Hotels keep telling us that their night staff spend half the shift carrying towels, snacks and room service along corridors. I want a self-driving delivery robot with three open shelves. Staff load it from either side, pick a room on it, and it goes there and comes back to charge by itself. Our buyers are hotel groups whose purchasing departments compare offers line by line, so plan on 300 a year at a middle price. It has to look at home in a lobby, and a house technician should be able to change the battery with hand tools.

Each shelf takes 10 kg, all three at once, and an order about 200 x 150 mm and 130 mm tall must fit on any of them. It should run 12 hours on a charge at up to 1 m/s, climb a 1 in 12 ramp fully loaded, and get over lift sills of up to 8 mm. Corridors are tight, so it must turn on the spot inside a 600 mm circle. Keep it under 1,350 mm tall and 60 kg empty. Floors are carpet and tile, sometimes damp from mopping. No tape or rails on the floor; small labels elsewhere are fine. A drink spilt on a shelf mustn't reach the electrics.

Guests will walk into it. Loaded, it must stop from full speed within 0.6 m on a dry floor, and notice a push of 30 N on its front. The emergency stop needs contacts to IEC 60947-5-1 and must cut the drive even when the software has hung. We do assembly, wiring and testing here, with a machine shop and printers. Within reach are foundries, plastics moulders and formers, sheet-metal and tube shops, extruders, platers, painters and the usual motor and electronics distributors.

The designer's answer:

**What a hotel corridor asks**

I allow 50 kg for the robot, so it weighs 80 kg loaded. On a 1 in 12 ramp (4.8 degrees) gravity pulls it back with 80 x 9.81 / 12 = 65 N. With 2% rolling drag, the wheels must push about 81 N. At 1 m/s the loaded robot holds 40 J, which no soft bumper of a few millimetres can absorb. It has to see people first and feel them second.

**Turning inside 600 mm**

Two driven wheels on the middle of a round base turn it about its own centre. The farthest point is then the bumper's rib, 258 mm out, which sweeps a 516 mm circle. With the same body and the axle 150 mm further back, the radius would be 408 mm and the circle 816 mm. So the axle stays in the middle, with casters before and behind it.

**Keeping the driven wheels on the floor**

Six wheels on a rigid plate would leave a driven wheel hanging at the first sill. Springs could press them down, but their force is the same empty or loaded. At a friction of 0.3 the loaded ramp needs 81 / 0.3 = 270 N, and that would take 55% of the empty robot's weight off the casters that keep it upright.

I use rockers instead. Each is a C45 steel arm on a 10 mm pin, with a driven wheel at one end and a rear caster at the other. The body stands on the two pins and two front casters. The pin is 88 mm behind the axle, and the caster's swivel 52 mm behind the pin. Driving forward, the caster trails by 20 mm, so on the level the wheel takes about 72/160 = 45% of the pin's load. In reverse it takes only 32/120 = 27%, so ramps are to be driven forwards. The wheel stands 52 mm outboard of the arm and the caster 49 mm inboard, so driving forward their twists largely cancel at the pin. Rubber stops end the swing at 5 degrees, or 88 x sin 5° = 7.7 mm at the wheel.

**Motors**

On the ramp each wheel needs 81 x 0.0825 / 2 = 3.3 N m. A 6.5 inch hub motor gives 4 N m rated and 10 N m peak, and reaches 1 m/s at 116 rpm. Direct drive saves a gearbox, and the hub's two 6002 bearings carry the wheel. A carpeted ramp will exceed the rated torque for a short time. The driver is to be set to ramp its torque, since full peak torque could rear the empty robot.

**A frame that carries, covers that don't**

A 5 mm steel bottom plate and a 3 mm steel deck are joined by six 20 mm posts. Four square posts rise from the deck to a neck plate, and four 10 mm aluminium uprights form a loop above it. Flat plates cut by laser and joined by screws suit 300 a year, with no casting patterns.

A single rear mast would also hold the shelves. But a shelf held at one end, with its load in the middle, sags five times as far at its tip as the same shelf held at both ends sags in the middle. The loop holds both ends and leaves both sides open.

**Shelves and spilt drinks**

The two upper shelves are 4 mm steel carriers with welded guard rails. Over the longer one's span of about 400 mm, 10 kg in the middle gives 98 x 0.4 / 4 = 9.8 N m. Where the middle window leaves 78 mm of width, that is 9,800 / 208 = 47 MPa.

All trays are closed dishes. The upper two lift out for washing. The lowest laps over the collar, and the collar drains outside the skirt. The lowest entry is the tightest, at 153 mm between rim and carrier. The lowest mat is also the smallest, 264 x 198 mm.

**Seeing, touching and stopping**

A lidar scans at 237 mm, through an 11 mm slit between light band and skirt. Two depth cameras and a sonar cover the front, and a roof camera reads ceiling labels. Two front cliff sensors dip 20 degrees and see the floor about 550 mm ahead of the casters.

Four springs of 0.35 N/mm hold the bumper out. Compressed by 8 mm at rest and 14 mm when pushed in, they give 11 to 20 N. After 6 mm the carrier meets two steel posts, which spare the switches.

At rated torque the wheels brake with 2 x 4 / 0.0825 = 97 N, or 1.2 m/s², which takes 0.41 m from full speed. A reaction time of 0.1 s adds 0.1 m. Each contact of the stop button opens the coil of one of two relays in series, so no software is involved. A resistor, not in the model yet, is then to brake the motors, in an estimated 0.5 m; its value is to be worked out and the stop tested.

**Power and cables**

At an estimated average of 45 W, 12 hours take 540 Wh. A 12 Ah pack of 562 Wh would leave only 2 W for the brakes and scanner asked for below. So the 48 V pack has 17.5 Ah: 65 cells of 3.5 Ah, 13 in series and 5 side by side, which hold 13 x 3.6 x 17.5 = 819 Wh. At 18.5 mm a cell they take 241 x 93 mm, in a case of 250 x 100 mm. The pack lies low, in a steel tunnel behind a rear door. Motor cables are tied to the rear posts and reach the hollow axles in a slack loop, so the rockers can swing. Two trunks climb inside the columns, to the face in front and to screen and stop button behind.

**Making 300 a year**

The large covers are 3 mm ABS, vacuum formed and routed; injection tools of that size would not pay at this volume. That asks for draft, generous radii and openings cut afterwards. The face pod and the screen housing are moulded, because apertures, seats and, in the pod, bosses come out of the tool ready. Liners and bands are cut from flat sheet and bent hot. Arms and clevises are milled, since their bores must line up. Motors, casters, sensors, computer, driver and pack are bought.

**Building and servicing it**

The bottom plate takes rockers, bumper slide, battery tunnel and posts, then the deck with its electronics. Base shells, bands and skirt follow. The upper frame is built on its neck plate, lowered on and covered, and the battery goes in last. To change it, the technician undoes two door screws and two stop screws and pulls two plugs. A hatch in the skirt reaches fuse, boards and computer.

**Does it meet the brief?**

- Load, 10 kg a shelf: met for the upper carriers with the load in the middle, at 47 of the 235 MPa at which S235 yields; a load at a shelf's edge, the frame under all three loads at once, and the lowest tray on its rubber feet, are to be tested.
- Order size: met on all three and from either side, the lowest being the tightest: 153 mm of entry for 130, and a mat of 264 x 198 mm for 200 x 150.
- Turning circle: 516 mm as drawn; the wider base asked for below must keep within 600 mm. Height: met, 1,200 of 1,350 mm.
- Mass: 50 kg as drawn. Wider base, brakes and scanner may add 10 kg at most, and are to be weighed. At that limit, 90 kg loaded, the ramp takes 81 x 90 / 80 x 0.0825 / 2 = 3.8 of 4 N m and the stop 0.1 + 0.41 x 90 / 80 = 0.56 m, so both must be tested at the final weight.
- Speed: met, 1 m/s. Ramp: torque met on a hard floor at 80 kg, 3.3 of 4 N m; carpet takes more than the rated torque, so how long the motors bear the heat is to be worked out; that, and grip on damp tile, are to be tested.
- Running time: 819 / 45 = 18.2 hours by estimate, but without the brakes and scanner asked for below. For 12 hours they may add 819 / 12 - 45 = 23 W on average; to be tested.
- Sills of 8 mm: to be tested, at reduced speed. At 1 m/s a sill may throw the loaded robot over, so lift doors are slow zones in its map.
- Stopping: 0.51 m calculated, to be tested. Damp tile will take longer, and the 0.56 m at 90 kg already uses up the cliff sensors' 0.55 m view, so stairheads are slow zones too: at 0.3 m/s, reacting takes 0.03 m, and stopping in a further 0.4 m only 90 x 0.3² / (2 x 0.4) = 10 N. Down a ramp, rated torque leaves 97 - 65 = 32 N, and full speed would take 80 / (2 x 32) = 1.25 m, so ramps become slow zones as well.
- Push of 30 N: missed, since it is felt only at the bumper, not higher up. There the springs take 20 N at most; the switches' own force is to be tested. Contact strips up the skirt and front column must join the bumper's switches. One alone would miss a hand beside it on the 242 mm wide column, so their number and places are to be worked out. Window and lenses leave the face no room for one, so it must be sprung onto switches of its own, with guides and travel to be worked out; all are to be tested at 30 N.
- Emergency stop: independent of software by its circuit; its contacts are ordered to IEC 60947-5-1, which the supplier is to confirm.
- Spills, picking a room on the 7 inch screen, and finding its way and its dock: to be tested. Battery change: met by layout, with hand tools; the door's opening of 150 x 92 mm passes the pack's 100 x 86 mm.
- Middle price: not costed; quotes for 300 a year, brakes and scanner included, must be in before release. Looks in a lobby: to be tested on hotel buyers.

Three hazards remain. The narrow base suits tight corridors, but an empty robot may topple when pushed sideways at the upper shelf with an estimated 60 N, still to be tested. The front casters must stand wider apart, in a base nearer the 600 mm circle; how wide is to be worked out. There is no friction brake, so with power off the robot is slowed on a ramp but not held. For 90 kg, each hub needs a spring-applied brake of over 65 x 90 / 80 x 0.0825 / 2 = 3.0 N m, at some cost in running time. Only 19 mm lie between hub and arm, so the brake's place is to be worked out. And the bumper's 6 mm is too short to stop in, even at docking speed, so the sensors must do the work. For that the lidar must be a safety-rated scanner that opens the stop relays itself, at a higher price. Such scanners are about 80 mm tall, twice the lidar, so seat and slit are to be worked out.

I have yet to draw strips, sprung face, casters, brakes, braking resistor and scanner into the model below. I will release it only with them, and no hotel's map without its slow zones at stairs, ramps and lifts.

design.py (build123d, millimetres) builds the pieces and their assembly, and ends with product, the parts list, where each made piece names the folder of its shop programs. Its other words: bodies: what moves as one, the first standing still; joins: how the copies of a body hold; joints: a tree, each at 0 in the pose drawn; stops: copies that meet at the end of a range; followers: pushed along until they touch; rolls: how it runs on the floor; springs: their two ends; cables: drawn only; order: each copy with the way it comes from, and how far; show: about six seconds of the product at work; along: threaded on before the wire is fixed; carries: the load of its use; yearly: how many are made in a year; spec: the ratings, loads, sizes and flows of such a product; drives: what moves each axis; tools: tool points with their payload. Part 1 of 4:

FILE: design.py
"""It faces -y; +x is its left hand."""

import math
from functools import cache

from build123d import *


WALL = 3  # formed shells
MOULDED_WALL = 2.5
SEAM = 0.8
BOND = 0.1  # glue line
CLEAR = {3: 3.4, 4: 4.5, 5: 5.5, 6: 6.6, 8: 9}  # ISO 273 medium
SUNK_HEAD = {4: 9, 5: 11.2}  # ISO 10642
INSERT_D, INSERT_L = 5, 6  # M4 heat-set insert

# Base shells
BASE_R, BASE_BOTTOM, BASE_TOP = 247, 42, 209
CHIN_KNEE, CHIN_SLOPE = 105, 10  # below the knee the base draws in
CHIN_WINDOW_X, CHIN_WINDOW_TOP = (124, 192), 67  # notches in the chin's lower edge
SENSOR_Z, SONAR_X, SONAR_D = 188, 13, 11  # the round pair of holes in the middle
BEAM_X, BEAM_SLOT = (148, 164), (7, 14)  # the upright pairs at the sides
DOOR_W, DOOR_Z, DOOR_SCREW_X, DOOR_SCREW_Z = 150, (73.5, 165.5), 64, 135  # battery door in the rear shell
WHEEL_COVER_Z, WHEEL_COVER_D, WHEEL_CAP_D, WHEEL_CAP_T = 114, 126, 106, 4
BAND_R, BAND_T, BAND_ANGLE = 243.7, 3, 105  # light band: outside radius, thickness, half of its arc
BAND_TABS, REAR_BAND_TABS, BAND_TAB_W = (-90, -55, 0, 55, 90), (-60, 0, 60), 20
SCAN_SLIT, REAR_BAND_GAP = 11, 2  # between the bands and the skirt; the lidar looks out through the first
BAND_LAMP_Z = (214, 226)
BUMPER_Z, BUMPER_HALF = (79, 167), 231
BUMPER_FACE_R, BUMPER_RIB_R, BUMPER_END_Y = 247, 262, -92
BUMPER_TRAVEL, BUMPER_GAP = 6, (2, 1.5)  # the gap: behind it when it is pushed in, and over and under it

# Skirt and collar
SKIRT_BOTTOM, SKIRT_TOP = 243, 480
SKIRT_OUTLINE = [(247, 235), (229, 290), (146, SKIRT_TOP)]  # radius, height
SKIRT_EYE_Z, SKIRT_EYE_ANGLE = 446, 17.5
SKIRT_OVAL, SKIRT_SQUARE, SKIRT_PANE_T = (52, 27), (26, 32), 1
HATCH_W, HATCH_Z, HATCH_GAP = 190, (332, 472), 1.5  # service hatch at the rear
HATCH_SCREW_X, HATCH_SCREW_Z, HATCH_TAB_X, HATCH_TAB_R, HATCH_TAB_DEPTH = 84, (362, 445), (-10, 34), 190, 12
COVER_HOLE = 5.5  # oversize for the M4 screws of hatch and door
DRAINS, DRAIN_D = [(x, y) for x in (-152, 152) for y in (-25, 25)], 8  # in the collar's floor, outside the skirt's top
COLLAR_TOP = 522
COLLAR_RIM, COLLAR_FOOT = (175, 206), (172, 177)  # ovals: half width, half length
OVAL_ANGLE, COLLAR_END_R = 39, 158

# The loop: its inner face from the top centre down the front, as (flat, radius, heading reached)
LOOP_TOP = 1169
LOOP = [(60, 120, 78), (64, 380, 87), (50, 1550, 93.7), (50, 350, 104), (5.5, 124, 143), (12, 0, 143)]
TOP_FLAT, FACE_FLAT, UPPER_FLAT, LOWER_FLAT = range(4)
COLUMN_HALF, COLUMN_DEPTH, CROWN_R, EDGE_R = 121, 31, 430, 8
HOOD_SEAM, HOOD_DRAFT, SKIN_DRAFT = 1056, 1.2, 1.5
FOOT_BLEND_Z, FLARE_Z, FLARE = 660, 585, 13  # the column swells into the collar
LINER_T, LINER_GAP, LINER_SEAM = 2, 0.2, 0.4
SKIN_BACK = -109  # the return walls are formed so far back, and then trimmed to the loop
ROOF_WINDOW_D, ROOF_WINDOW_Y = 42, 18

# Face pod: sections as (y, width, bottom, top, corner radius)
POD_ROWS = [(-242, 140, 1040, 1102, 17), (-228, 155, 1004, 1106, 20), (-160, 178, 985, 1117, 24)]
FACE_WINDOW, FACE_WINDOW_T, FACE_APERTURE, FACE_Z = (130, 52, 13), 1.5, (120, 43, 10), 1071
EYE_SIZE, EYE_X = (34, 31, 7), 27
LENS_X, LENS_HOLE, LENS_Z = (-27, 2, 27), 10, 1021
POD_BOSS_X, POD_BOSS_Y, POD_SPACER, POD_NOTCH = 60, -23, 30, (140, 46)
SCREEN_ANGLE, SCREEN_RISE, SCREEN_HOUSING = 55, 41, (180, 114, 12)
SCREEN_BODY = (165, 100, 6)  # 7 inch panel
STOP_Z, STOP_HOLE, STOP_TRAVEL = 975, 22.5, 4  # IEC 60947-5-1 panel hole

# Shelves
RAIL_Z, RAIL_D = (708, 939), 10
RAIL_HALF, RAIL_SIDE_R, RAIL_CORNER_R = 175, 250, 120
TRAY_DEPTH, TRAY_SLOPE, TRAY_GAP, MAT_T = 22, 40, 0.5, 3
TRAY_LAP = 4  # a tray's rim reaches so far past the middle of its rail
CARRIER_T, CARRIER_W, CARRIER_GAP, CARRIER_HOLE = 4, 128, 1, 6.6  # the gap: to each liner
SHELF_SPACER = (12, 6.4, LINER_T + CARRIER_GAP)
BOTTOM_TRAY_END, BOTTOM_TRAY_CORNER = 139, (126.5, 121.5)  # its rim runs on under the liners, and is notched round the skins
BOTTOM_TRAY = (170, 137, 227, 68)  # half width, half length, side and corner radius
TRAY_BUFFERS, TRAY_BUFFER = [(x, y) for x in (-48, 48) for y in (-70, 70)], (15, 10)

# Upper frame
RIB_X, RIB_T, RIB_DEPTH = 50, 10, 18
CROSS_T, CROSS_HALF, CROSS_SCREW_Y = 4, 104, 16
CROSS_HEIGHT = {FACE_FLAT: 60, UPPER_FLAT: 46, LOWER_FLAT: 46}
TOP_SCREW_Y, TOP_PLATE_HALF = (12, 46), 56
BOSS_X, BOSS_W = 92, 14
FACE_BOSS_Y, TOP_BOSS_Y = (-17, 22), 28
NECK_T, NECK_R, NECK_HALF, FOOT_SCREW_Y = 5, 160, 135, (125, 143)
NECK_SCREWS = [(x, y) for x in (-116, 116) for y in (-32, 32)]
NECK_OPENING, NECK_PORTS = [(30, 124), (95, 98)], [(0, -101), (0, 101)]
FRONT_TRUNK = {"face": 38, "face camera": -8}  # where the cables run up the columns
REAR_TRUNK = {"stop": 0, "screen": 24, "speaker": -21, "ceiling camera": -35}
CAMERA_BRACKET_T, CAMERA_SCREW_X, FACE_CAMERA_BACK = 2, 30, 35
CAMERA_BRACKET_SCREWS = [(-14, -41), (14, -41)]
CEILING_CAMERA_PITCH, SPEAKER_PITCH = 30, (64, 30)

# Chassis
PLATE_Z, PLATE_T, PLATE_R = 68, 5, 232
DECK_Z, DECK_T, DECK_R = 196, 3, 243.5
LOWER_POSTS, LOWER_POST_D = [(x, y) for x in (-100, 100) for y in (-80, 80)], 20
UPPER_POSTS, UPPER_POST_W = [(x, y) for x in (-80, 80) for y in (-80, 80)], 20
BLOCK_T, BLOCK_W, BLOCK_L, BLOCK_HOLE = 10, 22, 25, 16  # the hole's distance from the bonded face
SHELL_BLOCK_ANGLES, BUMPER_BLOCK_ANGLES = (-65, -20, 20, 65), (-47, -11, 11, 47)
CHIN_BLOCK_ANGLES = (-61, 0, 61, 119, 164, 196, 241)  # three in the front shell, four in the rear one
COVER_ROD_ANGLE = 10  # a steel rod backs each wheel cover so far before and behind its middle

# Wheels and suspension. Each arm is a rocker between a drive wheel and a rear caster: the body stands on
# the two pivots and the two front casters, and the drive wheels take their share of any load
WHEEL_D, WHEEL_W, TRACK = 165, 44, 390  # 6.5 inch hub motor
AXLE_D, AXLE_FLATS, AXLE_END = 15, 12, 66
STATOR_D, STATOR_W, RIM_D = 105, 22, 126
ARM_X, ARM_W, ARM_H, ARM_TAIL_H, ARM_TAIL, ARM_END = 143, 22, 25, 14, (-28, -74), 166
PIVOT_Y, PIN_D, BUSH_D, BUSH_L, BUSH_FLANGE = 88, 10, 12, 9, 1
CLEVIS_W, CLEVIS_FLOOR, CLEVIS_SCREW_X, END_PLAY = 45, 12, 17, 0.2
CLAMP_L, CLAMP_H, CLAMP_SCREW_Y, CLAMP_GAP = 42, 25, 14, 0.5
ROD_Y, ROD_D, ROD_SLOT, BUFFER_D = -58, 10, (11, 16), 25
ARM_SWING = 5
FRONT_CASTER, REAR_CASTER = (59, -165), (94, 140)  # as far out as their wheels can swing inside the chin, with the arms on their stops
CASTER_WHEEL_D, CASTER_WHEEL_W, CASTER_H, CASTER_TRAIL = 65, 24, 85, 20
CASTER_PLATE, CASTER_PITCH, CASTER_PLATE_T = 60, 46, 3
CASTER_WINDOW, REAR_CASTER_WINDOW = 64, 92  # square and round, in the bottom plate
MOUNT_T, ARM_SCREW_PITCH = 5, 30
BRIDGE_HALF, BRIDGE_SCREW_X, BRIDGE_SCREW_PITCH = 110, 103, 34

# Bumper slide
SLIDE_Z, SLIDE_T, SLIDE_R, SLIDE_BACK = 118, 3, 240, -158
GUIDES = [(0, -208), (0, -110), (-122, -182), (122, -182)]
STOP_POSTS = [(x, SLIDE_BACK + BUMPER_TRAVEL + LOWER_POST_D / 2) for x in (-124, 124)]  # steel, held by plate and deck: they take the blow
GUIDE_D, GUIDE_SPIGOT, GUIDE_PLAY, GUIDE_WASHER_T = 20, 10, 0.3, 1.5
TAIL_PLAY = 2.3  # a blow from the side swings the bumper onto the nearer switch
SLOT_RESERVE = 2  # the guides' slots are so much longer than the travel
SEAT_X, SEAT_Y, SEAT_POST_X, FINGER_X = 75, (-128, -97), 42, 30
FINGER, BUMPER_SPRING_D, BUMPER_SPRING_WIRE = (5, 9), 8, 0.6
STRIKER_Y, SWITCH_Y, SWITCH_PITCH = -136, -116, 22

# Electrics
BATTERY, BATTERY_Y, BOX_T, PAD_T = (100, 250, 86), 45, 1.5, 4
BATTERY_SCREWS = [(x, BATTERY_Y + y) for x in (-65, 65) for y in (-45, 45)]
BATTERY_STOP, BATTERY_STOP_SCREW = (80, 25, 45), (28, 15)  # width, foot and height
BATTERY_SOCKET_X, BATTERY_SOCKET_Z = 22, 140
DRIVER_Y, DRIVER_PITCH, DRIVER_SOCKET_Y, DRIVER_SOCKET_Z = 140, (124, 44), 12, 22
CONTACT_BLOCK, CONTACT_Y, CONTACT_X, CONTACT_SCREW_X = (84, 18, 20), 219, 30, 12
CONTACT_D, CONTACT_HEAD, CONTACT_PORT, PLATE_PORT_D = 14, 13, (62, 195), 16
CONTACT_SLEEVE, CONTACT_SLEEVE_HOLE = (8, 5.3, CONTACT_BLOCK[1]), 8.3  # terminal, sleeve and contact are clamped metal on metal
TERMINAL_T, TERMINAL_REACH, TERMINAL_BARREL = 0.8, 11, 4.4
MOTOR_CABLE_D, TIE_Z = 6, 140
LAMP_SADDLES, LAMP_LEAD_Z = [(166, -75), (211, -25)], 182  # under the deck, they hold a wheel lamp's lead clear of the tyre
CLIFF_Y, CLIFF_PITCH, CLIFF_H = 198, 28, 16  # at the rear, looking down: it backs onto its dock at 0.15 m/s
FRONT_CLIFF, FRONT_CLIFF_DIP = (36, 11, 16), 20  # they see the floor 700 ahead of the axle, 550 ahead of the casters
CLIFF_BRACKET_Y, CLIFF_BRACKET_T, CLIFF_BRACKET_FOOT, CLIFF_SEAT = -136, 2, 20, 17  # its bend, and from there to the sensor's middle
LIDAR_Y, LIDAR_PITCH, LIDAR_RISE = -168, 40, 8
COMPUTER_PITCH, IMU_Y, IMU_PITCH, ANTENNA, ANTENNA_STUD = (124, 90), 92, 34, (-150, 105), 10
BOARD_X, BOARD_T, BOARD_RISE, BOARD_MARGIN = 155, 1.6, 15, 4.5
POWER_BOARD, CONTROL_BOARD = (100, 160), (70, 100)
POWER_PLUGS = {"battery": (-20, 68), "driver": (2, 68), "dock": (24, 68), "socket": (35, 49), "switch": (-35, 27), "stop": (40, -24), "computer": (-22, -70), "control": (16.5, -70)}
CONTROL_PLUGS = {"sonar": (0, -42), "bumper": (28, -24), "cliff": (28, -8), "computer": (28, 8), "inertial": (28, 24),
    "lamps": (-28, -24), "face": (-28, -8), "battery": (-28, 8), "driver": (-28, 24), "supply": (2.5, 42)}
DECK_PORTS, PORT_D = [(-98, 152), (98, 152), (-75, -135)], 40
LOW_CAMERA_SCREW_Z, LOW_CAMERA_Y = (430, 450), -112
MAIN_SWITCH_ANGLE, MAIN_SWITCH_HOLE, SOCKET_ANGLE, PANEL_Z = -8, (30, 11), 8, 226

# Worked out
PLATE_TOP, DECK_TOP = PLATE_Z + PLATE_T, DECK_Z + DECK_T
NECK_Z = SKIRT_TOP + WALL
NECK_TOP = NECK_Z + NECK_T
BOTTOM_TRAY_FLOOR, BOTTOM_TRAY_TOP = NECK_TOP + TRAY_BUFFER[1] + WALL, COLLAR_TOP + TRAY_GAP + WALL
TRAY_TOP, CARRIER_FLOOR = RAIL_D / 2 + TRAY_GAP + WALL, -TRAY_DEPTH - WALL  # from the middle of the rail
CASTERS = [(side * x, y) for x, y in (FRONT_CASTER, REAR_CASTER) for side in (-1, 1)]
BATTERY_END = BATTERY_Y + BATTERY[1] / 2
AXLE_Z = WHEEL_D / 2
ARM_Z = AXLE_Z + AXLE_FLATS / 2
PIVOT_Z, ARM_TOP = ARM_Z + ARM_H / 2, ARM_Z + ARM_H
CLEVIS_GAP = ARM_W + 2 * BUSH_FLANGE + 2 * END_PLAY
SKIN_BOTTOM, SKIN_TOP = COLLAR_TOP + SEAM, HOOD_SEAM - SEAM
FRAME_FACE = LINER_T + CROSS_T
ON_FLOOR = (Align.CENTER, Align.CENTER, Align.MIN)
HANGING = (Align.CENTER, Align.CENTER, Align.MAX)


def sin(degrees):
    return math.sin(math.radians(degrees))


def cos(degrees):
    return math.cos(math.radians(degrees))


def tan(degrees):
    return math.tan(math.radians(degrees))


def grid(dx, dy, x=0, y=0):
    """The four corners of a hole pattern."""
    return [(x + i * dx / 2, y + j * dy / 2) for i in (-1, 1) for j in (-1, 1)]


def round_base(radius, angle):
    """A point in plan, at an angle from straight ahead."""
    return radius * sin(angle), -radius * cos(angle)


def on_wall(radius, angle, z, lean=0):
    """A place on a round wall: Z points out, Y up. A positive lean tips it to face upward."""
    return Rot(0, 0, angle) * Pos(0, -radius, z) * Rot(90 - lean, 0, 0)


def chin_radius(z):
    return BASE_R - (CHIN_KNEE - z) * tan(CHIN_SLOPE)


def skirt_radius(z):
    return SKIRT_OUTLINE[2][0] + (SKIRT_TOP - z) * tan(SKIRT_LEAN)


SKIRT_LEAN = math.degrees(math.atan2(SKIRT_OUTLINE[1][0] - SKIRT_OUTLINE[2][0], SKIRT_TOP - SKIRT_OUTLINE[1][1]))
SKIRT_EYE_R = skirt_radius(SKIRT_EYE_Z)


def loop_nodes(out=0):
    """(y, z, heading) at the ends of the loop's flats and arcs, so far outside its inner face."""
    y, z, heading = 0, LOOP_TOP + out, 0
    nodes = [(y, z, heading)]
    for flat, radius, reached in LOOP:
        y, z = y - flat * cos(heading), z - flat * sin(heading)
        nodes.append((y, z, heading))
        if radius:
            y, z, heading = y - (radius + out) * (sin(reached) - sin(heading)), z + (radius + out) * (cos(reached) - cos(heading)), reached
            nodes.append((y, z, heading))
    return nodes


def loop_edges(out=0, count=None):
    """That outline as edges in a sketch on the YZ plane."""
    nodes, edges = loop_nodes(out), []
    for a, b in list(zip(nodes, nodes[1:]))[:count]:
        edges.append(Edge.make_line(a[:2], b[:2]) if a[2] == b[2] else Edge.make_tangent_arc(a[:2], (-cos(a[2]), -sin(a[2])), b[:2]))
    return edges


def loop_at(z, out=0):
    """Distance from the middle, and heading, where that outline passes a height."""
    nodes = loop_nodes(out)
    k = next(k for k in range(1, len(nodes) - 1) if nodes[k + 1][1] <= z or k == len(nodes) - 2)
    y0, z0, heading = nodes[k]
    if k % 2 == 0:
        return -y0 + (z0 - z) / tan(heading), heading
    radius = LOOP[k // 2][1] + out
    reached = math.degrees(math.acos(cos(heading) - (z0 - z) / radius))
    return -y0 + radius * (sin(reached) - sin(heading)), reached


def station(flat):
    """The middle of a flat of the front half: on the inner face, Z outward, Y upward."""
    a, b = loop_nodes()[2 * flat : 2 * flat + 2]
    return Pos(0, (a[0] + b[0]) / 2, (a[1] + b[1]) / 2) * Rot(a[2], 0, 0)


FRONT, REAR = Rot(0, 0, 0), Rot(0, 0, 180)
ENDS = (FRONT, REAR)
UPSIDE_DOWN = Rot(180, 0, 0)
ROOF = Pos(0, 0, LOOP_TOP)
FACE = station(FACE_FLAT)
SCREEN = REAR * Pos(0, -LOOP[0][0], LOOP_TOP - LOOP[0][1]) * Rot(SCREEN_ANGLE, 0, 0) * Pos(0, 0, LOOP[0][1] + SCREEN_RISE)
STOP = REAR * Pos(0, -loop_at(STOP_Z, COLUMN_DEPTH)[0], STOP_Z) * Rot(loop_at(STOP_Z, COLUMN_DEPTH)[1], 0, 0)
POD_CHIN_LEAN = math.degrees(math.atan2(POD_ROWS[1][0] - POD_ROWS[0][0], POD_ROWS[0][2] - POD_ROWS[1][2]))
POD_CHIN = Pos(0, POD_ROWS[0][0] + (POD_ROWS[0][2] - LENS_Z) * tan(POD_CHIN_LEAN), LENS_Z) * Rot(90 + POD_CHIN_LEAN, 0, 0)
POD_FRONT = Pos(0, POD_ROWS[0][0], FACE_Z) * Rot(90, 0, 0)
BOSS_SLOPE = math.degrees(math.asin(BOSS_X / (CROWN_R - WALL)))
BOSS_L = round(COLUMN_DEPTH - WALL - (CROWN_R - WALL) * (1 - cos(BOSS_SLOPE)) - FRAME_FACE - BOND, 1)
RAIL_END = min(loop_at(z, -CARRIER_GAP - CARRIER_T - RAIL_D / 2)[0] for z in RAIL_Z)
RAIL_FLAT = math.sqrt((RAIL_SIDE_R - RAIL_CORNER_R) ** 2 - (RAIL_END - RAIL_CORNER_R) ** 2) - (RAIL_SIDE_R - RAIL_HALF)
RAIL_SIDE_ANGLE = math.degrees(math.asin((RAIL_END - RAIL_CORNER_R) / (RAIL_SIDE_R - RAIL_CORNER_R)))
RAIL = (RAIL_HALF, RAIL_END, RAIL_SIDE_R, RAIL_CORNER_R)


# Bodies that the shells are cut from. With a wall, each is the room inside, which is also its forming tool.


def inset(points, by):
    """A polyline moved to its left by so much."""
    ways = [(Vector(b) - Vector(a)).normalized() for a, b in zip(points, points[1:])]
    lefts = [Vector(-w.Y, w.X) for w in ways]
    return [tuple(Vector(p) + (a + b) * (by / (1 + a.dot(b))))[:2] for p, a, b in zip(points, [lefts[0], *lefts], [*lefts, lefts[-1]])]


def turned_body(outline, radii, wall):
    """A solid of revolution from (radius, height) points that rise. A corner radius is negative in a hollow."""
    points = inset(outline, wall)
    with BuildPart() as body:
        with BuildSketch(Plane.XZ) as profile:
            Polygon((0, points[0][1]), *points, *([(0, points[-1][1])] if points[-1][0] > 1 else []), align=None)
            for point, radius in zip(points[1:], radii):
                fillet(profile.vertices().sort_by_distance(point)[0], abs(radius - wall))
        revolve(axis=Axis.Z)
    return body.part.rotate(Axis.Z, 90)


def between(low, high):
    """All between two heights."""
    return Solid.make_box(800, 800, high - low, Plane((-400, -400, low)))


@cache
def base_body(wall=0):
    heel = BASE_BOTTOM + 2
    return turned_body([(chin_radius(heel) - 21, heel - 15), (chin_radius(heel), heel), (BASE_R, CHIN_KNEE), (BASE_R, BASE_TOP + 12)], (12, 280), wall)


@cache
def bumper_body(wall=0):
    low, high = BUMPER_Z
    outline = [(BASE_R - 14, low - 8), (BUMPER_RIB_R, low + 9), (BUMPER_FACE_R, low + 22), (BUMPER_FACE_R, high - 22), (BUMPER_RIB_R, high - 9), (BASE_R - 14, high + 8)]
    half = BUMPER_HALF - wall
    with BuildPart() as body:
        with BuildSketch():
            Polygon((-half + 5, BUMPER_END_Y - 200), (half - 5, BUMPER_END_Y - 200), (half + 0.1, BUMPER_END_Y + 4), (-half - 0.1, BUMPER_END_Y + 4), align=None)
        extrude(amount=high + 20)
        add(turned_body(outline, (6, -6, -6, 6), wall), mode=Mode.INTERSECT)
        ends = body.faces().filter_by(lambda f: abs(f.normal_at().X) > 0.99 and f.geom_type == GeomType.PLANE)
        fillet([e for end in ends for e in end.edges() if e.geom_type != GeomType.LINE], 5 - wall)
    return body.part


@cache
def skirt_body(wall=0):
    return turned_body([*SKIRT_OUTLINE, (0, SKIRT_TOP)], (500, 10), wall)


def oval(half_width, half_length):
    """Four arcs."""
    step = (half_length - half_width) / (sin(OVAL_ANGLE) + cos(OVAL_ANGLE) - 1)
    side_radius = half_width + step * cos(OVAL_ANGLE)
    x, y = half_width - side_radius * (1 - cos(OVAL_ANGLE)), side_radius * sin(OVAL_ANGLE)
    rim = [(x, -y), (half_width, 0), (x, y), (0, half_length), (-x, y), (-half_width, 0), (-x, -y), (0, -half_length), (x, -y)]
    return Face(Wire([Edge.make_three_point_arc(*rim[k : k + 3]) for k in (0, 2, 4, 6)]))


@cache
def collar_body(wall=0):
    height = COLLAR_TOP - SKIRT_TOP
    slopes = [(rim - foot) / height for rim, foot in zip(COLLAR_RIM, COLLAR_FOOT)]
    with BuildPart() as body:
        loft([oval(*(foot + slope * rise - wall * math.hypot(1, slope) for foot, slope in zip(COLLAR_FOOT, slopes))).moved(Pos(0, 0, SKIRT_TOP + rise)) for rise in (wall, height + 6)], ruled=True)
        fillet(body.edges().group_by(Axis.Z)[0], 10 - wall)
    return body.part


def column_row(z):
    """Half width, depth at the middle and radius in plan of the column at a height."""
    depth, heading = loop_at(max(z, FOOT_BLEND_Z), COLUMN_DEPTH)
    radius = CROWN_R * sin(heading)
    if z < FOOT_BLEND_Z:
        run = FOOT_BLEND_Z - COLLAR_TOP
        t = (FOOT_BLEND_Z - z) / run
        depth += run * t / tan(heading) + (COLLAR_RIM[1] - depth - run / tan(heading)) * t**3
        radius = 1 / (1 / radius + (1 / COLLAR_END_R - 1 / radius) * t**2)
    return COLUMN_HALF + FLARE * max(0, (FLARE_Z - z) / (FLARE_Z - COLLAR_TOP)) ** 3, depth, radius


def column_section(z, wall):
    """The column in plan: a crown, two round edges and two return walls."""
    (half, depth, radius), (half2, depth2, radius2) = column_row(z), column_row(z + 0.1)
    x = half - 2 * EDGE_R
    drop, drop2 = (r - math.sqrt(r * r - x * x) for r in (radius, radius2))
    across = Vector(x, drop - radius) / radius
    at_edge = Vector(x, drop - depth) - across * wall * math.hypot(1, (drop2 - depth2 - drop + depth) * 10 * across.Y)
    depth -= wall * math.hypot(1, (depth2 - depth) * 10)
    half -= wall * math.hypot(1, (half2 - half) * 10)
    radius = (at_edge.X**2 + (depth + at_edge.Y) ** 2) / (2 * (depth + at_edge.Y))
    corner, back = EDGE_R - wall, SKIN_BACK
    centre = Vector(half - corner, radius - depth - math.sqrt((radius - corner) ** 2 - (half - corner) ** 2))
    a = centre + (centre - Vector(0, radius - depth)).normalized() * corner
    b = centre + Vector(cos(SKIN_DRAFT), -sin(SKIN_DRAFT)) * corner
    m = centre + ((a + b) / 2 - centre).normalized() * corner
    c = Vector(b.X + (back - b.Y) * tan(SKIN_DRAFT), back)
    a2, m2, b2, c2 = (Vector(-p.X, p.Y) for p in (a, m, b, c))
    arc, line = Edge.make_three_point_arc, Edge.make_line
    return Wire([arc(a2, (0, -depth), a), arc(a, m, b), line(b, c), line(c, c2), line(c2, b2), arc(b2, m2, a2)]).moved(Pos(0, 0, z))


@cache
def column_body(wall=0):
    low, high, count = SKIN_BOTTOM - 5 - wall / 3, SKIN_TOP + 5 + wall / 3, 32
    return Solid.make_loft([column_section(low + (high - low) * sin(90 * k / count) ** 2, wall) for k in range(count + 1)])


@cache
def arch_body(wall=0):
    """The crowned top of the loop, wider than the hood and without its edges."""
    half, reach, radius = COLUMN_HALF + 14, 140, CROWN_R - wall
    top = LOOP_TOP + COLUMN_DEPTH - wall
    edge = top - radius + math.sqrt(radius**2 - (half + 5) ** 2)
    with BuildPart() as air:
        with BuildSketch(Plane.XZ):
            with BuildLine():
                ThreePointArc((-half - 5, edge), (0, top), (half + 5, edge))
                Polyline((half + 5, edge), (half + 5, top + reach), (-half - 5, top + reach), (-half - 5, edge))
            make_face()
        sweep(path=Plane.YZ * Wire(loop_edges(count=5)))
        mirror(about=Plane.XZ)
    with BuildPart() as body:
        with Locations((0, 0, RAIL_Z[1] + 10)):
            Box(2 * half, 480, top - RAIL_Z[1], align=ON_FLOOR)
        add(air.part, mode=Mode.SUBTRACT)
    return body.part


def hood_width(inside):
    """All that lies between the hood's drafted sides, so far inside them."""
    half = COLUMN_HALF + 0.2 - inside
    with BuildPart() as room:
        with BuildSketch(Plane.XZ):
            Polygon(*[(side * (half - (z - HOOD_SEAM) * tan(HOOD_DRAFT)), z) for side, z in ((1, HOOD_SEAM - 10), (1, LOOP_TOP + 50), (-1, LOOP_TOP + 50), (-1, HOOD_SEAM - 10))], align=None)
        extrude(amount=260, both=True)
    return room.part


@cache
def hood_body(wall=0):
    with BuildPart() as body:
        add(arch_body(wall))
        add(hood_width(wall), mode=Mode.INTERSECT)
        fillet([e for e in body.edges() if min(abs(v.X) for v in e.vertices()) > 100 and e.center().Z > HOOD_SEAM - 9], EDGE_R - wall)
    return body.part


@cache
def opening():
    """The way through the loop, from side to side."""
    y, z, heading = loop_nodes(LINER_GAP)[-1]
    past = (y - 20 * cos(heading), z - 20 * sin(heading))
    with BuildPart() as way:
        with BuildSketch(Plane.YZ):
            with BuildLine():
                add(loop_edges(LINER_GAP))
                Polyline((y, z), past, (0, past[1]))
                mirror(about=Plane.YZ)
            make_face()
        extrude(amount=200, both=True)
    return way.part


def radial_prism(outline, radius, angle=0):
    """A cutter square to a round wall, through an outline that is drawn on the wall unrolled at that radius."""
    wires = []
    for reach in (0.85 * radius, 1.05 * radius):
        edges = []
        for edge in outline.outer_wire().edges():
            count = 2 if edge.geom_type == GeomType.LINE else 25 if edge.is_closed else 7
            points = [Vector(reach * math.tan(p.X / radius), -reach, p.Y) for p in edge.positions([k / (count - 1) for k in range(count)])]
            edges.append(Edge.make_line(*points) if count == 2 else Edge.make_spline(points[:-1], periodic=True) if edge.is_closed else Edge.make_spline(points))
        wires.append(Wire(edges))
    return Solid.make_loft(wires, ruled=True).rotate(Axis.Z, angle)


def flat_outline(width, height, corner, z=0):
    with BuildSketch() as outline:
        with Locations((0, z)):
            RectangleRounded(width, height, corner) if 2 * corner < width else Circle(corner)
    return outline.face()


def curved_strip(radius, thickness, half_angle, low, high):
    """Part of a tube, about straight ahead."""
    with BuildPart() as strip:
        with BuildSketch(Plane.XZ.rotated((0, 0, -90 - half_angle))):
            with Locations((radius - thickness / 2, (low + high) / 2)):
                Rectangle(thickness, high - low)
        revolve(axis=Axis.Z, revolution_arc=2 * half_angle)
    return strip.part


def curved_pane(width, height, corner, radius, thickness):
    """A pane bent to a radius. Its origin is the middle of its hollow face, Z outward."""
    with BuildPart() as pane:
        add(curved_strip(radius + thickness, thickness, 40, -height, height))
        add(radial_prism(flat_outline(width, height, corner), radius + thickness / 2), mode=Mode.INTERSECT)
    with BuildPart() as placed:
        add(pane.part.moved(on_wall(radius, 0, 0).inverse()))
    return placed.part


# Base shells

WHEEL_NOTCH_R = WHEEL_COVER_D / 2 + 1.5


def base_half():
    with BuildPart() as shell:
        add(base_body())
        add(base_body(WALL), mode=Mode.SUBTRACT)
        add(between(BASE_BOTTOM, BASE_TOP), mode=Mode.INTERSECT)
        split(bisect_by=Plane.XZ.offset(SEAM / 2), keep=Keep.TOP)
        with BuildSketch(Plane.YZ):
            with Locations((0, WHEEL_COVER_Z)):
                Circle(WHEEL_NOTCH_R)
        extrude(amount=BASE_R + 5, both=True, mode=Mode.SUBTRACT)
    return shell.part


OPENING_END, OPENING_H = BUMPER_END_Y + BUMPER_TRAVEL + BUMPER_GAP[0], BUMPER_Z[1] - BUMPER_Z[0] + 2 * BUMPER_GAP[1]
ROUTED_R, FINE_ROUTED_R = 5.2, 3.2  # inside corners


def bumper_opening():
    """Seen from the side. A strip 20 wide stays between it and each wheel notch."""
    with BuildSketch() as opening:
        with Locations((OPENING_END, sum(BUMPER_Z) / 2)):
            RectangleRounded(BASE_R, OPENING_H, ROUTED_R, align=(Align.MAX, Align.CENTER))
    return opening.sketch


def chin_notches():
    """Seen from the front."""
    with BuildSketch() as notches:
        with Locations(*[(side * sum(CHIN_WINDOW_X) / 2, CHIN_WINDOW_TOP) for side in (-1, 1)]):
            RectangleRounded(CHIN_WINDOW_X[1] - CHIN_WINDOW_X[0], CHIN_WINDOW_TOP - BASE_BOTTOM + 7, ROUTED_R, align=(Align.CENTER, Align.MAX))
    return notches.sketch


def beam_slots():
    """Seen from the front: the front cliff sensors look out and down through them."""
    with BuildSketch() as slots:
        with Locations(*[(side * x, SENSOR_Z) for side in (-1, 1) for x in BEAM_X]):
            RectangleRounded(*BEAM_SLOT, FINE_ROUTED_R)
    return slots.sketch


def door_opening():
    """Seen from behind."""
    with BuildSketch() as opening:
        with Locations((0, sum(DOOR_Z) / 2)):
            RectangleRounded(DOOR_W, DOOR_Z[1] - DOOR_Z[0], FINE_ROUTED_R)
    return opening.sketch


def tab_screw(radius, x, z, lean=0):
    """The screw of a cover in a round wall. X points to the nearer edge, and it leans so that both ends of a tab meet the wall."""
    tip = math.degrees(HATCH_TAB_X[1] / 2 * (1 / (radius / cos(lean) - WALL) - 1 / HATCH_TAB_R))
    return on_wall(radius, math.degrees(math.asin(x / radius)), z, lean) * Rot(0, 0, 0 if x > 0 else 180) * Rot(0, tip, 0)


SONAR = on_wall(BASE_R, 0, SENSOR_Z)
SONAR_HOLES = [SONAR * Pos(x, 0) for x in (-SONAR_X, SONAR_X)]
DOOR_SCREWS = [tab_screw(BASE_R, x, DOOR_SCREW_Z) for x in (-DOOR_SCREW_X, DOOR_SCREW_X)]
CONTACT_Z = PLATE_Z - CONTACT_BLOCK[2] / 2
CONTACT_HOLES, CONTACT_HOLE_D = [Pos(x, 0, 0) * on_wall(BASE_R - 6, 0, CONTACT_Z) for x in (-CONTACT_X, CONTACT_X)], CONTACT_D + 2


def make_front_shell():
    with BuildPart() as shell:
        add(base_half())
        with BuildSketch(Plane.YZ):
            add(bumper_opening())
        extrude(amount=BASE_R + 5, both=True, mode=Mode.SUBTRACT)
        with BuildSketch(Plane.XZ):
            add(chin_notches())
            add(beam_slots())
        extrude(amount=BASE_R + 5, mode=Mode.SUBTRACT)
        with Locations(*SONAR_HOLES):
            Hole(SONAR_D / 2, 10)
    return shell.part


def make_rear_shell():
    with BuildPart() as shell:
        add(base_half())
        with BuildSketch(Plane.XZ):
            add(door_opening())
        extrude(amount=BASE_R + 5, mode=Mode.SUBTRACT)
        with Locations(*CONTACT_HOLES):
            Hole(CONTACT_HOLE_D / 2, 15)
    return shell.part


def make_battery_door():
    """It lies flush in the rear shell."""
    with BuildPart() as door:
        with BuildSketch(Plane.XZ):
            with Locations((0, sum(DOOR_Z) / 2)):
                Rectangle(DOOR_W - 2 * HATCH_GAP, DOOR_Z[1] - DOOR_Z[0] - 2 * HATCH_GAP)
        extrude(amount=BASE_R + 5)
        add(base_body(), mode=Mode.INTERSECT)
        add(base_body(WALL), mode=Mode.SUBTRACT)
        with Locations(*DOOR_SCREWS):
            Hole(COVER_HOLE / 2, 5)
    return door.part


def make_bumper():
    with BuildPart() as bumper:
        add(bumper_body())
        add(bumper_body(WALL), mode=Mode.SUBTRACT)
        add(between(*BUMPER_Z), mode=Mode.INTERSECT)
        split(bisect_by=Plane.XZ.offset(-BUMPER_END_Y), keep=Keep.TOP)
    return bumper.part


CHIN_PANE, CHIN_PANE_T, CHIN_PANE_Z, CHIN_PANE_ANGLE = (112, 26, 3), 2, 62, 43
CHIN_PANE_R = chin_radius(CHIN_PANE_Z) - (WALL + CHIN_PANE_T + 1.5 * BOND) / cos(CHIN_SLOPE)


def make_chin_window():
    return curved_pane(*CHIN_PANE, round(CHIN_PANE_R / cos(CHIN_SLOPE)), CHIN_PANE_T)


def make_skirt_side_window():
    return curved_pane(*SKIRT_OVAL, 12, round(SKIRT_EYE_R / cos(SKIRT_LEAN)), SKIRT_PANE_T)


def make_skirt_middle_window():
    return curved_pane(*SKIRT_SQUARE, 6, round(SKIRT_EYE_R / cos(SKIRT_LEAN)), SKIRT_PANE_T)


def make_wheel_light_disc():
    """The green ring that shows round the cap is its rim; its tongue reaches up behind the shells."""
    middle = BAND_R - BAND_T / 2
    with BuildSketch() as outline:
        with Locations((0, WHEEL_COVER_Z)):
            Circle(WHEEL_COVER_D / 2)
            Rectangle(36, DECK_Z - 0.5 - WHEEL_COVER_Z, align=(Align.CENTER, Align.MIN))
    with BuildPart() as disc:
        add(curved_strip(BAND_R, BAND_T, 30, 0, DECK_TOP))
        add(radial_prism(outline.face(), middle), mode=Mode.INTERSECT)
    return disc.part


def make_wheel_cap():
    return curved_pane(WHEEL_CAP_D, WHEEL_CAP_D, WHEEL_CAP_D / 2, BAND_R + BOND, WHEEL_CAP_T)


def band(half_angle, tabs, gap):
    """It stands on the deck, clear of the skirt. Its tabs are bonded into the rim with elastic sealant, and leave it room to grow."""
    with BuildPart() as strip:
        add(curved_strip(BAND_R, BAND_T, half_angle - 0.1, DECK_TOP, SKIRT_BOTTOM - gap))
        for angle in tabs:
            add(curved_strip(BAND_R, BAND_T, math.degrees(BAND_TAB_W / 2 / BAND_R) - 0.1, DECK_Z + 0.2, DECK_TOP + 1).rotate(Axis.Z, angle))
    return strip.part


def make_light_band_window():
    """Opal sheet, lit by the strip behind it."""
    return band(BAND_ANGLE, BAND_TABS, SCAN_SLIT)


def make_rear_band():
    middle = BAND_R - BAND_T / 2
    with BuildPart() as strip:
        add(band(180 - BAND_ANGLE, REAR_BAND_TABS, REAR_BAND_GAP))
        add(radial_prism(flat_outline(*MAIN_SWITCH_HOLE, 0.2, PANEL_Z), middle, MAIN_SWITCH_ANGLE), mode=Mode.SUBTRACT)
        add(radial_prism(flat_outline(12.2, 12.2, 6.1, PANEL_Z), middle, SOCKET_ANGLE), mode=Mode.SUBTRACT)
        for angle in (side * (24 + 3 * k) for side in (-1, 1) for k in range(7)):
            add(radial_prism(flat_outline(5, 22, 2, PANEL_Z), middle, angle), mode=Mode.SUBTRACT)
    return strip.part


# Skirt and collar


def neck_opening():
    """Posts and cables pass here."""
    half = [(x, -y) for x, y in NECK_OPENING] + NECK_OPENING[::-1]
    with BuildSketch() as hole:
        Polygon(*half, *[(-x, -y) for x, y in half], align=None)
        fillet(hole.vertices(), 6)
    return hole.sketch


SKIRT_EYES = [on_wall(SKIRT_EYE_R, angle, SKIRT_EYE_Z, SKIRT_LEAN) for angle in (-SKIRT_EYE_ANGLE, 0, SKIRT_EYE_ANGLE)]
SKIRT_EYE_HOLE = 20
HATCH_SCREWS = [tab_screw(skirt_radius(z), x, z, SKIRT_LEAN) for z in HATCH_SCREW_Z for x in (-HATCH_SCREW_X, HATCH_SCREW_X)]


def make_skirt():
    with BuildPart() as skirt:
        add(skirt_body())
        add(skirt_body(WALL), mode=Mode.SUBTRACT)
        add(between(SKIRT_BOTTOM, SKIRT_TOP + 1), mode=Mode.INTERSECT)
        with BuildSketch(Plane.XY.offset(SKIRT_TOP)):
            add(neck_opening())
            with Locations(*NECK_SCREWS):
                Circle(CLEAR[4] / 2)
        extrude(amount=10, both=True, mode=Mode.SUBTRACT)
        with Locations(*SKIRT_EYES):
            Hole(SKIRT_EYE_HOLE / 2, 10)
        with Locations((0, 0, HATCH_Z[0])):  # the way to the fuse, the boards, the computer and the base shells' screws
            Box(HATCH_W, BASE_R, SKIRT_TOP, align=(Align.CENTER, Align.MIN, Align.MIN), mode=Mode.SUBTRACT)
    return skirt.part


def make_hatch():
    """It lies flush in the skirt. Warm air leaves by the slit between it and the collar."""
    with BuildPart() as hatch:
        with BuildSketch(Plane.XZ):
            with Locations((0, HATCH_Z[1])):
                Rectangle(HATCH_W - 2 * HATCH_GAP, HATCH_Z[1] - HATCH_Z[0] - HATCH_GAP, align=(Align.CENTER, Align.MAX))
        extrude(amount=BASE_R)
        add(skirt_body(), mode=Mode.INTERSECT)
        add(skirt_body(WALL), mode=Mode.SUBTRACT)
        with Locations(*HATCH_SCREWS):
            Hole(COVER_HOLE / 2, 5)
    return hatch.part


def make_collar():
    with BuildPart() as collar:
        add(collar_body())
        add(between(SKIRT_TOP - 1, COLLAR_TOP), mode=Mode.INTERSECT)
        add(collar_body(WALL), mode=Mode.SUBTRACT)
        with BuildSketch(Plane.XY.offset(SKIRT_TOP)):
            add(neck_opening())
            with Locations(*NECK_SCREWS):
                Circle(CLEAR[4] / 2)
            with Locations(*DRAINS):
                Circle(DRAIN_D / 2)
        extrude(amount=10, both=True, mode=Mode.SUBTRACT)
    return collar.part


# The loop


@cache
def column_skin():
    with BuildPart() as skin:
        add(column_body())
        add(between(SKIN_BOTTOM, SKIN_TOP), mode=Mode.INTERSECT)
        add(opening(), mode=Mode.SUBTRACT)
        add(column_body(WALL), mode=Mode.SUBTRACT)
    return skin.part


def pod_notch():
    """Behind the face pod, seen from the front."""
    with BuildSketch() as notch:
        with Locations((0, HOOD_SEAM)):
            RectangleRounded(POD_NOTCH[0], 2 * POD_NOTCH[1], 8)
    return notch.sketch


def make_front_skin():
    with BuildPart() as skin:
        add(column_skin())
        with BuildSketch(Plane.XZ):
            add(pod_notch())
        extrude(amount=300, mode=Mode.SUBTRACT)
    return skin.part


def make_rear_skin():
    with BuildPart() as skin:
        add(column_skin())
        with Locations(REAR * STOP):
            Hole(STOP_HOLE / 2, 10)
    return skin.part


SCREEN_CABLE_HOLE = 16


def make_hood():
    with BuildPart() as hood:
        add(hood_body())
        add(between(HOOD_SEAM, LOOP_TOP + 50), mode=Mode.INTERSECT)
        add(hood_body(WALL), mode=Mode.SUBTRACT)
        add(opening(), mode=Mode.SUBTRACT)
        with Locations((0, ROOF_WINDOW_Y, LOOP_TOP + COLUMN_DEPTH)):
            Hole(ROOF_WINDOW_D / 2, 10)
        with Locations(SCREEN):
            Hole(SCREEN_CABLE_HOLE / 2, 20)
    return hood.part


def skin_screws(flat):
    """Where the bosses of skin and hood meet a cross plate."""
    return [(x, y) for x in (-BOSS_X, BOSS_X) for y in (FACE_BOSS_Y if flat == FACE_FLAT else (0,))]


POD_SCREWS = [(-POD_BOSS_X, POD_BOSS_Y), (POD_BOSS_X, POD_BOSS_Y)]
ROOF_SCREWS = grid(2 * BOSS_X, 2 * TOP_BOSS_Y)


def liner_section(z):
    """Square to the sheet where its face passes a height, and as wide as the skin is inside there."""
    (reach, heading), half = loop_at(z), column_row(z)[0]
    half -= WALL * math.hypot(1, (column_row(z + 0.1)[0] - half) * 10) + LINER_SEAM
    return Face.make_rect(2 * half, 6 * LINER_T).moved(Pos(0, -reach, z) * Rot(heading + 90, 0, 0))


@cache
def liner_width():
    """Parallel in the column, drafted in the hood, and flared with the skins at the foot."""
    top, tip = FLARE_Z + 5, loop_nodes()[-1][1] - 1
    with BuildPart() as width:
        with Locations((0, 0, HOOD_SEAM)):
            Box(2 * (COLUMN_HALF - WALL - LINER_SEAM), 520, HOOD_SEAM - FLARE_Z, align=HANGING)
        add(hood_width(WALL + LINER_SEAM + 0.2))
        loft([liner_section(top + (tip - top) * sin(90 * k / 8)) for k in range(9)], ruled=True)
    return width.part


def liner(face_holes):
    inner, outer = loop_nodes()[-1], loop_nodes(LINER_T)[-1]
    with BuildPart() as sheet:
        with BuildSketch(Plane.YZ):
            with BuildLine():
                add(loop_edges() + loop_edges(LINER_T))
                Line((0, LOOP_TOP), (0, LOOP_TOP + LINER_T))
                Line(inner[:2], outer[:2])
            make_face()
        extrude(amount=COLUMN_HALF + FLARE, both=True)
        add(liner_width(), mode=Mode.INTERSECT)
        split(bisect_by=Plane.XZ.offset(SEAM / 2), keep=Keep.TOP)
        with Locations(*[station(flat) * Pos(x, y) for flat in CROSS_HEIGHT for x, y in skin_screws(flat)], *[ROOF * Pos(x, y) for x, y in ROOF_SCREWS if y < 0]):
            Hole(CLEAR[4] / 2, 5)
        with Locations(*[station(flat) * Pos(x, 0) for flat in (UPPER_FLAT, LOWER_FLAT) for x in (-RIB_X, RIB_X)]):
            Hole(SHELF_SPACER[0] / 2 + BOND, 5)  # the shelves' screws clamp through steel spacers, which are bonded in and stand proud
        for points, diameter in face_holes:
            with Locations(*[FACE * Pos(*p) for p in points]):
                Hole(diameter / 2, 5)
    return sheet.part


def make_front_liner():
    return liner([(POD_SCREWS, CLEAR[4])])


def make_rear_liner():
    grille = [(0, 0)] + [round_base(radius, 360 * k / count) for radius, count in ((7, 6), (14, 12)) for k in range(count)]  # speaker
    return liner([(grille, 3.5)])


def make_roof_window():
    with BuildPart() as pane:
        Cylinder(ROOF_WINDOW_D / 2 - BOND, WALL, align=HANGING)
    return pane.part


@cache
def pod_body(wall=0):
    """About the face plate's place, so that Z is the way out of the mould."""
    (y0, *front), (y1, *middle), (y2, *back) = POD_ROWS
    rows = [(y0 + wall, *front, 0.2, 0.75), (y1 + 0.8 * wall, *middle, 0.85, 0.9), (y2, *back, 1, 1)]
    sections = []
    for y, width, bottom, top, corner, below, aside in rows:
        bottom, top = bottom + below * wall, top - aside * wall
        sections.append(flat_outline(width - 2 * aside * wall, top - bottom, corner - 0.8 * wall, (top + bottom) / 2).moved(FACE.inverse() * on_wall(-y, 0, 0)))
    with BuildPart() as body:
        loft(sections, ruled=True)
        fillet(body.faces().sort_by_distance(sections[0].center())[0].edges(), 4.5 - wall)
    return body.part


def pod_bosses():
    """Two cored posts for the standoffs behind it."""
    with BuildPart() as bosses:
        with Locations(*[(x, y, FRAME_FACE + POD_SPACER) for x, y in POD_SCREWS]):
            Cone(4.5, 4.8, 25, align=ON_FLOOR)
            Cylinder(INSERT_D / 2, INSERT_L + 0.5, align=ON_FLOOR, mode=Mode.SUBTRACT)
            Cone(2.3, 1.9, 25, align=ON_FLOOR, mode=Mode.SUBTRACT)
        add(pod_body(1), mode=Mode.INTERSECT)
    return bosses.part


def pod_aperture():
    with BuildPart() as aperture:
        front = FACE.inverse() * POD_FRONT
        loft([flat_outline(FACE_APERTURE[0] + grow, FACE_APERTURE[1] + grow, FACE_APERTURE[2] + grow / 2).moved(Pos(0, 0, rise) * front)
              for rise, grow in ((-MOULDED_WALL - 0.5, -0.3), (1, 0.1))], ruled=True)
    return aperture.part


def pod_seat():
    return arch_body(-0.3).moved(FACE.inverse())


LENS_HOLES = [FACE.inverse() * POD_CHIN * Pos(x, 0) for x in LENS_X]


def make_face_pod():
    with BuildPart() as pod:
        add(pod_body())
        add(pod_seat(), mode=Mode.SUBTRACT)
        add(pod_body(MOULDED_WALL), mode=Mode.SUBTRACT)
        add(pod_aperture(), mode=Mode.SUBTRACT)
        add(pod_bosses())
        with Locations(*LENS_HOLES):
            Hole(LENS_HOLE / 2, 5)
    return pod.part


def make_face_window():
    with BuildPart() as pane:
        with BuildSketch():
            RectangleRounded(*FACE_WINDOW)
            with Locations((-EYE_X, 0), (EYE_X, 0)):
                RectangleRounded(EYE_SIZE[0] + 0.6, EYE_SIZE[1] + 0.6, EYE_SIZE[2] + 0.3, mode=Mode.SUBTRACT)
        extrude(amount=FACE_WINDOW_T)
    return pane.part


@cache
def screen_housing_body(wall=0):
    width, height, corner = SCREEN_HOUSING
    with BuildPart() as body:
        loft([flat_outline(width + 2 * grow, height + 2 * grow, corner + grow).moved(Pos(0, 0, -depth)) for depth, grow in ((wall, -wall), (48 + wall, 5 - wall))], ruled=True)
        fillet(body.edges().group_by(Axis.Z)[-1], 4 - wall)
    return body.part


def screen_aperture():
    with BuildPart() as aperture:
        with BuildSketch(Plane.XY.offset(-MOULDED_WALL - 0.5)):
            RectangleRounded(SCREEN_BODY[0] + 0.6, SCREEN_BODY[1] + 0.6, 5)
        extrude(amount=MOULDED_WALL + 1.5, taper=-3)
    return aperture.part


def screen_seat():
    return arch_body(-BOND).moved(SCREEN.inverse())


def make_screen_housing():
    with BuildPart() as housing:
        add(screen_housing_body())
        add(screen_seat(), mode=Mode.SUBTRACT)
        add(screen_housing_body(MOULDED_WALL), mode=Mode.SUBTRACT)
        add(screen_aperture(), mode=Mode.SUBTRACT)
    return housing.part


# Shelves


def side_line(half_width, half_length, side_radius, corner_radius, inside=0):
    """The left side of a shelf, from the front round to the rear: corner, side, corner."""
    angle = math.degrees(math.asin((half_length - corner_radius) / (side_radius - corner_radius)))
    flat = (side_radius - corner_radius) * cos(angle) - side_radius + half_width
    x, y, end = half_width - side_radius + (side_radius - inside) * cos(angle), (side_radius - inside) * sin(angle), half_length - inside
    return [Edge.make_tangent_arc((flat, -end), (1, 0), (x, -y)), Edge.make_three_point_arc((x, -y), (half_width - inside, 0), (x, y)), Edge.make_tangent_arc((flat, end), (1, 0), (x, y))]


def shelf_outline(inside, sizes=RAIL):
    side = side_line(*sizes, inside)
    flat, end = side[0].position_at(0).X, sizes[1] - inside
    return Face(Wire([Edge.make_line((-flat, -end), (flat, -end)), *side, Edge.make_line((flat, end), (-flat, end)), *[e.rotate(Axis.Z, 180) for e in side]]))


RAIL_START = 0.5


def make_guard_rail():
    path = Wire([Edge.make_line((RAIL_START, -RAIL_END), (RAIL_FLAT, -RAIL_END)), *side_line(*RAIL), Edge.make_line((RAIL_FLAT, RAIL_END), (RAIL_START, RAIL_END))])
    with BuildPart() as rail:
        with BuildSketch(Plane((RAIL_START, -RAIL_END, 0), z_dir=(1, 0, 0))):
            Circle(RAIL_D / 2)
        sweep(path=path)
    return rail.part


def bottom_tray_outline(inside):
    return shelf_outline(inside, BOTTOM_TRAY)


def dish(outline, rim, depth, wall):
    """From the rim, at z = 0, down to a flat floor. With a wall: its hollow."""
    aside = wall / sin(TRAY_SLOPE)
    with BuildPart() as body:
        loft([outline(rim + aside - z / tan(TRAY_SLOPE)).moved(Pos(0, 0, z)) for z in (wall - depth - WALL, 5 + wall / 3)], ruled=True)
        fillet(body.edges().group_by(Axis.Z)[0], 12 - wall)
    return body.part


TRAY_RIM = (RAIL_D / 2 + TRAY_GAP) / sin(TRAY_SLOPE) - TRAY_TOP / tan(TRAY_SLOPE)

@cache
def tray_body(wall=0):
    return dish(shelf_outline, TRAY_RIM, TRAY_TOP + TRAY_DEPTH, wall)


@cache
def bottom_tray_body(wall=0):
    return dish(bottom_tray_outline, 0, BOTTOM_TRAY_TOP - BOTTOM_TRAY_FLOOR, wall)


def basin(body, rim):
    """A closed dish with a flat rim, whose top is z = 0."""
    with BuildPart() as tray:
        add(body())
        add(between(-50, -WALL + 0.5), mode=Mode.INTERSECT)
        with BuildSketch():
            add(rim)
        extrude(amount=-WALL)
        add(body(WALL), mode=Mode.SUBTRACT)
    return tray.part


def tray_rim():
    return shelf_outline(-TRAY_LAP)


def make_tray():
    """It stands on its carrier inside the rails, and lifts out for washing; its rim keeps it from tipping."""
    return basin(tray_body, tray_rim())


def bottom_tray_rim():
    x, y = BOTTOM_TRAY_CORNER
    with BuildSketch() as rim:
        add(oval(*COLLAR_RIM))
        Rectangle(2 * COLLAR_RIM[0] + 10, 2 * y, mode=Mode.INTERSECT)
        Rectangle(2 * x, 2 * BOTTOM_TRAY_END)
        fillet(rim.vertices().filter_by(lambda v: abs(abs(v.X) - x) < 0.1), ROUTED_R)
    return rim.sketch


def make_bottom_tray():
    """Its rim laps over the collar's, and the liners drip into it."""
    return basin(bottom_tray_body, bottom_tray_rim())


def mat(outline):
    with BuildPart() as pad:
        with BuildSketch():
            add(outline)
        extrude(amount=MAT_T)
    return pad.part


def make_mat():
    return mat(shelf_outline(44))


def make_bottom_mat():
    return mat(bottom_tray_outline(38))


PITCH = {3: 0.5, 4: 0.7, 5: 0.8, 6: 1, 8: 1.25}
POST_THREAD, ROD_THREAD, CLAMP_THREAD, CLEVIS_THREAD, GUIDE_THREAD, CONTACT_THREAD = 20, 15, 17, 13, 13, 7.5  # depths
CORNER_R, CLEVIS_LEAD_IN, AXLE_SLOT, BUFFER_BORE, CONTACT_NOSE = 10, 0.5, AXLE_D + 0.2, ROD_D - 0.3, 3


def tapped(size, depth):
    """A blind thread, from z = 0 down, with the drilled hole under it."""
    with BuildPart() as hole:
        Cylinder(size / 2, depth, align=HANGING)
        Cylinder(round(size - PITCH[size], 1) / 2, depth + 3 * PITCH[size], align=HANGING)
    return hole.part


def folded(points, thickness, width):
    """A strip along X, bent to a line in YZ. The metal lies to the left of the line; inside radii are one thickness."""
    other = inset(points, thickness)
    with BuildPart() as strip:
        with BuildSketch(Plane.YZ) as profile:
            Polygon(*points, *other[::-1], align=None)
            for before, corner, after, facing in zip(points, points[1:], points[2:], other[1:]):
                left = (Vector(corner) - Vector(before)).cross(Vector(after) - Vector(corner)).Z > 0
                fillet(profile.vertices().sort_by_distance(corner)[0], thickness * (2 if left else 1))
                fillet(profile.vertices().sort_by_distance(facing)[0], thickness * (1 if left else 2))
        extrude(amount=width / 2, both=True)
    return strip.part


def around(radius, angles):
    """Points at the front, and their like at the rear."""
    return [round_base(radius, angle + turn) for turn in (0, 180) for angle in angles]


BLOCK_FACE_R = BASE_R - WALL - BOND
LIGHT_BLOCK_FACE_R = BAND_R - BAND_T - BOND
CHIN_SCREW_R = 222
CASTER_SCREWS = [p for x, y in CASTERS for p in grid(CASTER_PITCH, CASTER_PITCH, x, y)]
BRIDGE_SCREWS = [(x, FRONT_CASTER[1] + side * BRIDGE_SCREW_PITCH / 2) for x in (-BRIDGE_SCREW_X, 0, BRIDGE_SCREW_X) for side in (-1, 1)]
ARM_SCREW_YS = [REAR_CASTER[1] + side * ARM_SCREW_PITCH / 2 for side in (-1, 1)]
CLEVIS_SCREWS = [(side * ARM_X + x, PIVOT_Y) for side in (1, -1) for x in (-CLEVIS_SCREW_X, CLEVIS_SCREW_X)]
RODS = [(ARM_X, ROD_Y), (-ARM_X, ROD_Y)]
COVER_RODS = around(LIGHT_BLOCK_FACE_R - ROD_D / 2, (90 - COVER_ROD_ANGLE, 90 + COVER_ROD_ANGLE))
SEAT_POST_Y = SEAT_Y[1] - 9
SEAT_POSTS = [(side * SEAT_X + x, SEAT_POST_Y) for side in (1, -1) for x in (-SEAT_POST_X, SEAT_POST_X)]
DRIVER_SCREWS = grid(*DRIVER_PITCH, y=DRIVER_Y)
CONTACT_SCREWS = [(-CONTACT_SCREW_X, CONTACT_Y), (CONTACT_SCREW_X, CONTACT_Y)]
CLIFF_HOLES = [(-CLIFF_PITCH / 2, 0), (CLIFF_PITCH / 2, 0)]
CLIFF_SCREWS = [(x, CLIFF_Y) for x, _ in CLIFF_HOLES]
FRONT_CLIFF_XS = [side * sum(BEAM_X) / 2 for side in (1, -1)]
CLIFF_FOOT_HOLES = [(x, CLIFF_BRACKET_FOOT - 7) for x in (-10, 10)]
CLIFF_BRACKET_SCREWS = [(middle + x, CLIFF_BRACKET_Y + y) for middle in FRONT_CLIFF_XS for x, y in CLIFF_FOOT_HOLES]
PLATE_PORTS = [(-CONTACT_PORT[0], CONTACT_PORT[1]), CONTACT_PORT]
PAD_ROOM = 0.7 * PAD_T
BATTERY_STOP_HOLES = [(side * BATTERY_STOP_SCREW[0], BATTERY_STOP_SCREW[1]) for side in (-1, 1)]
BATTERY_STOP_SCREWS = [(x, BATTERY_END + PAD_ROOM + y) for x, y in BATTERY_STOP_HOLES]
LIDAR_SCREWS = grid(LIDAR_PITCH, LIDAR_PITCH, y=LIDAR_Y)
COMPUTER_SCREWS = grid(*COMPUTER_PITCH)
IMU_SCREWS = [(-IMU_PITCH / 2, IMU_Y), (IMU_PITCH / 2, IMU_Y)]
BLOCK_SCREWS = around(BLOCK_FACE_R - BLOCK_HOLE, SHELL_BLOCK_ANGLES) + around(LIGHT_BLOCK_FACE_R - BLOCK_HOLE, [90])
BUMPER_SCREWS = [round_base(BLOCK_FACE_R - BLOCK_HOLE, angle) for angle in BUMPER_BLOCK_ANGLES]


def board_holes(size, x=0):
    return grid(size[0] - 2 * BOARD_MARGIN, size[1] - 2 * BOARD_MARGIN, x)


BOARD_SCREWS = board_holes(POWER_BOARD, BOARD_X) + board_holes(CONTROL_BOARD, -BOARD_X)
STANDOFF_D, ACCESS_HOLE = 4.2, 12
PLATE_THREADS = {5: BRIDGE_SCREWS + BATTERY_SCREWS + BATTERY_STOP_SCREWS, 4: CONTACT_SCREWS + [round_base(CHIN_SCREW_R, angle) for angle in CHIN_BLOCK_ANGLES], 3: CLIFF_SCREWS}
DECK_THREADS = {4: DRIVER_SCREWS, 3: COMPUTER_SCREWS + IMU_SCREWS + CLIFF_BRACKET_SCREWS}
SWITCH_SCREWS = [(-SWITCH_PITCH / 2, SWITCH_Y), (SWITCH_PITCH / 2, SWITCH_Y)]
FOOT_SCREWS = [point for y in FOOT_SCREW_Y for point in grid(2 * RIB_X, 2 * y)]
CROSS_SCREWS = grid(2 * RIB_X, 2 * CROSS_SCREW_Y)
TOP_SCREWS = [point for y in TOP_SCREW_Y for point in grid(2 * RIB_X, 2 * y)]
FACE_PLATE_THREADS = CAMERA_BRACKET_SCREWS + grid(*SPEAKER_PITCH)


def pierced(outline, thickness, holes):
    """A plate with holes given as (diameter, points). A hole of a screw's own size is tapped."""
    with BuildPart() as plate:
        with BuildSketch():
            add(outline)
            for diameter, points in holes:
                with Locations(*points):
                    Circle(diameter / 2, mode=Mode.SUBTRACT)
        extrude(amount=thickness)
    return plate.part
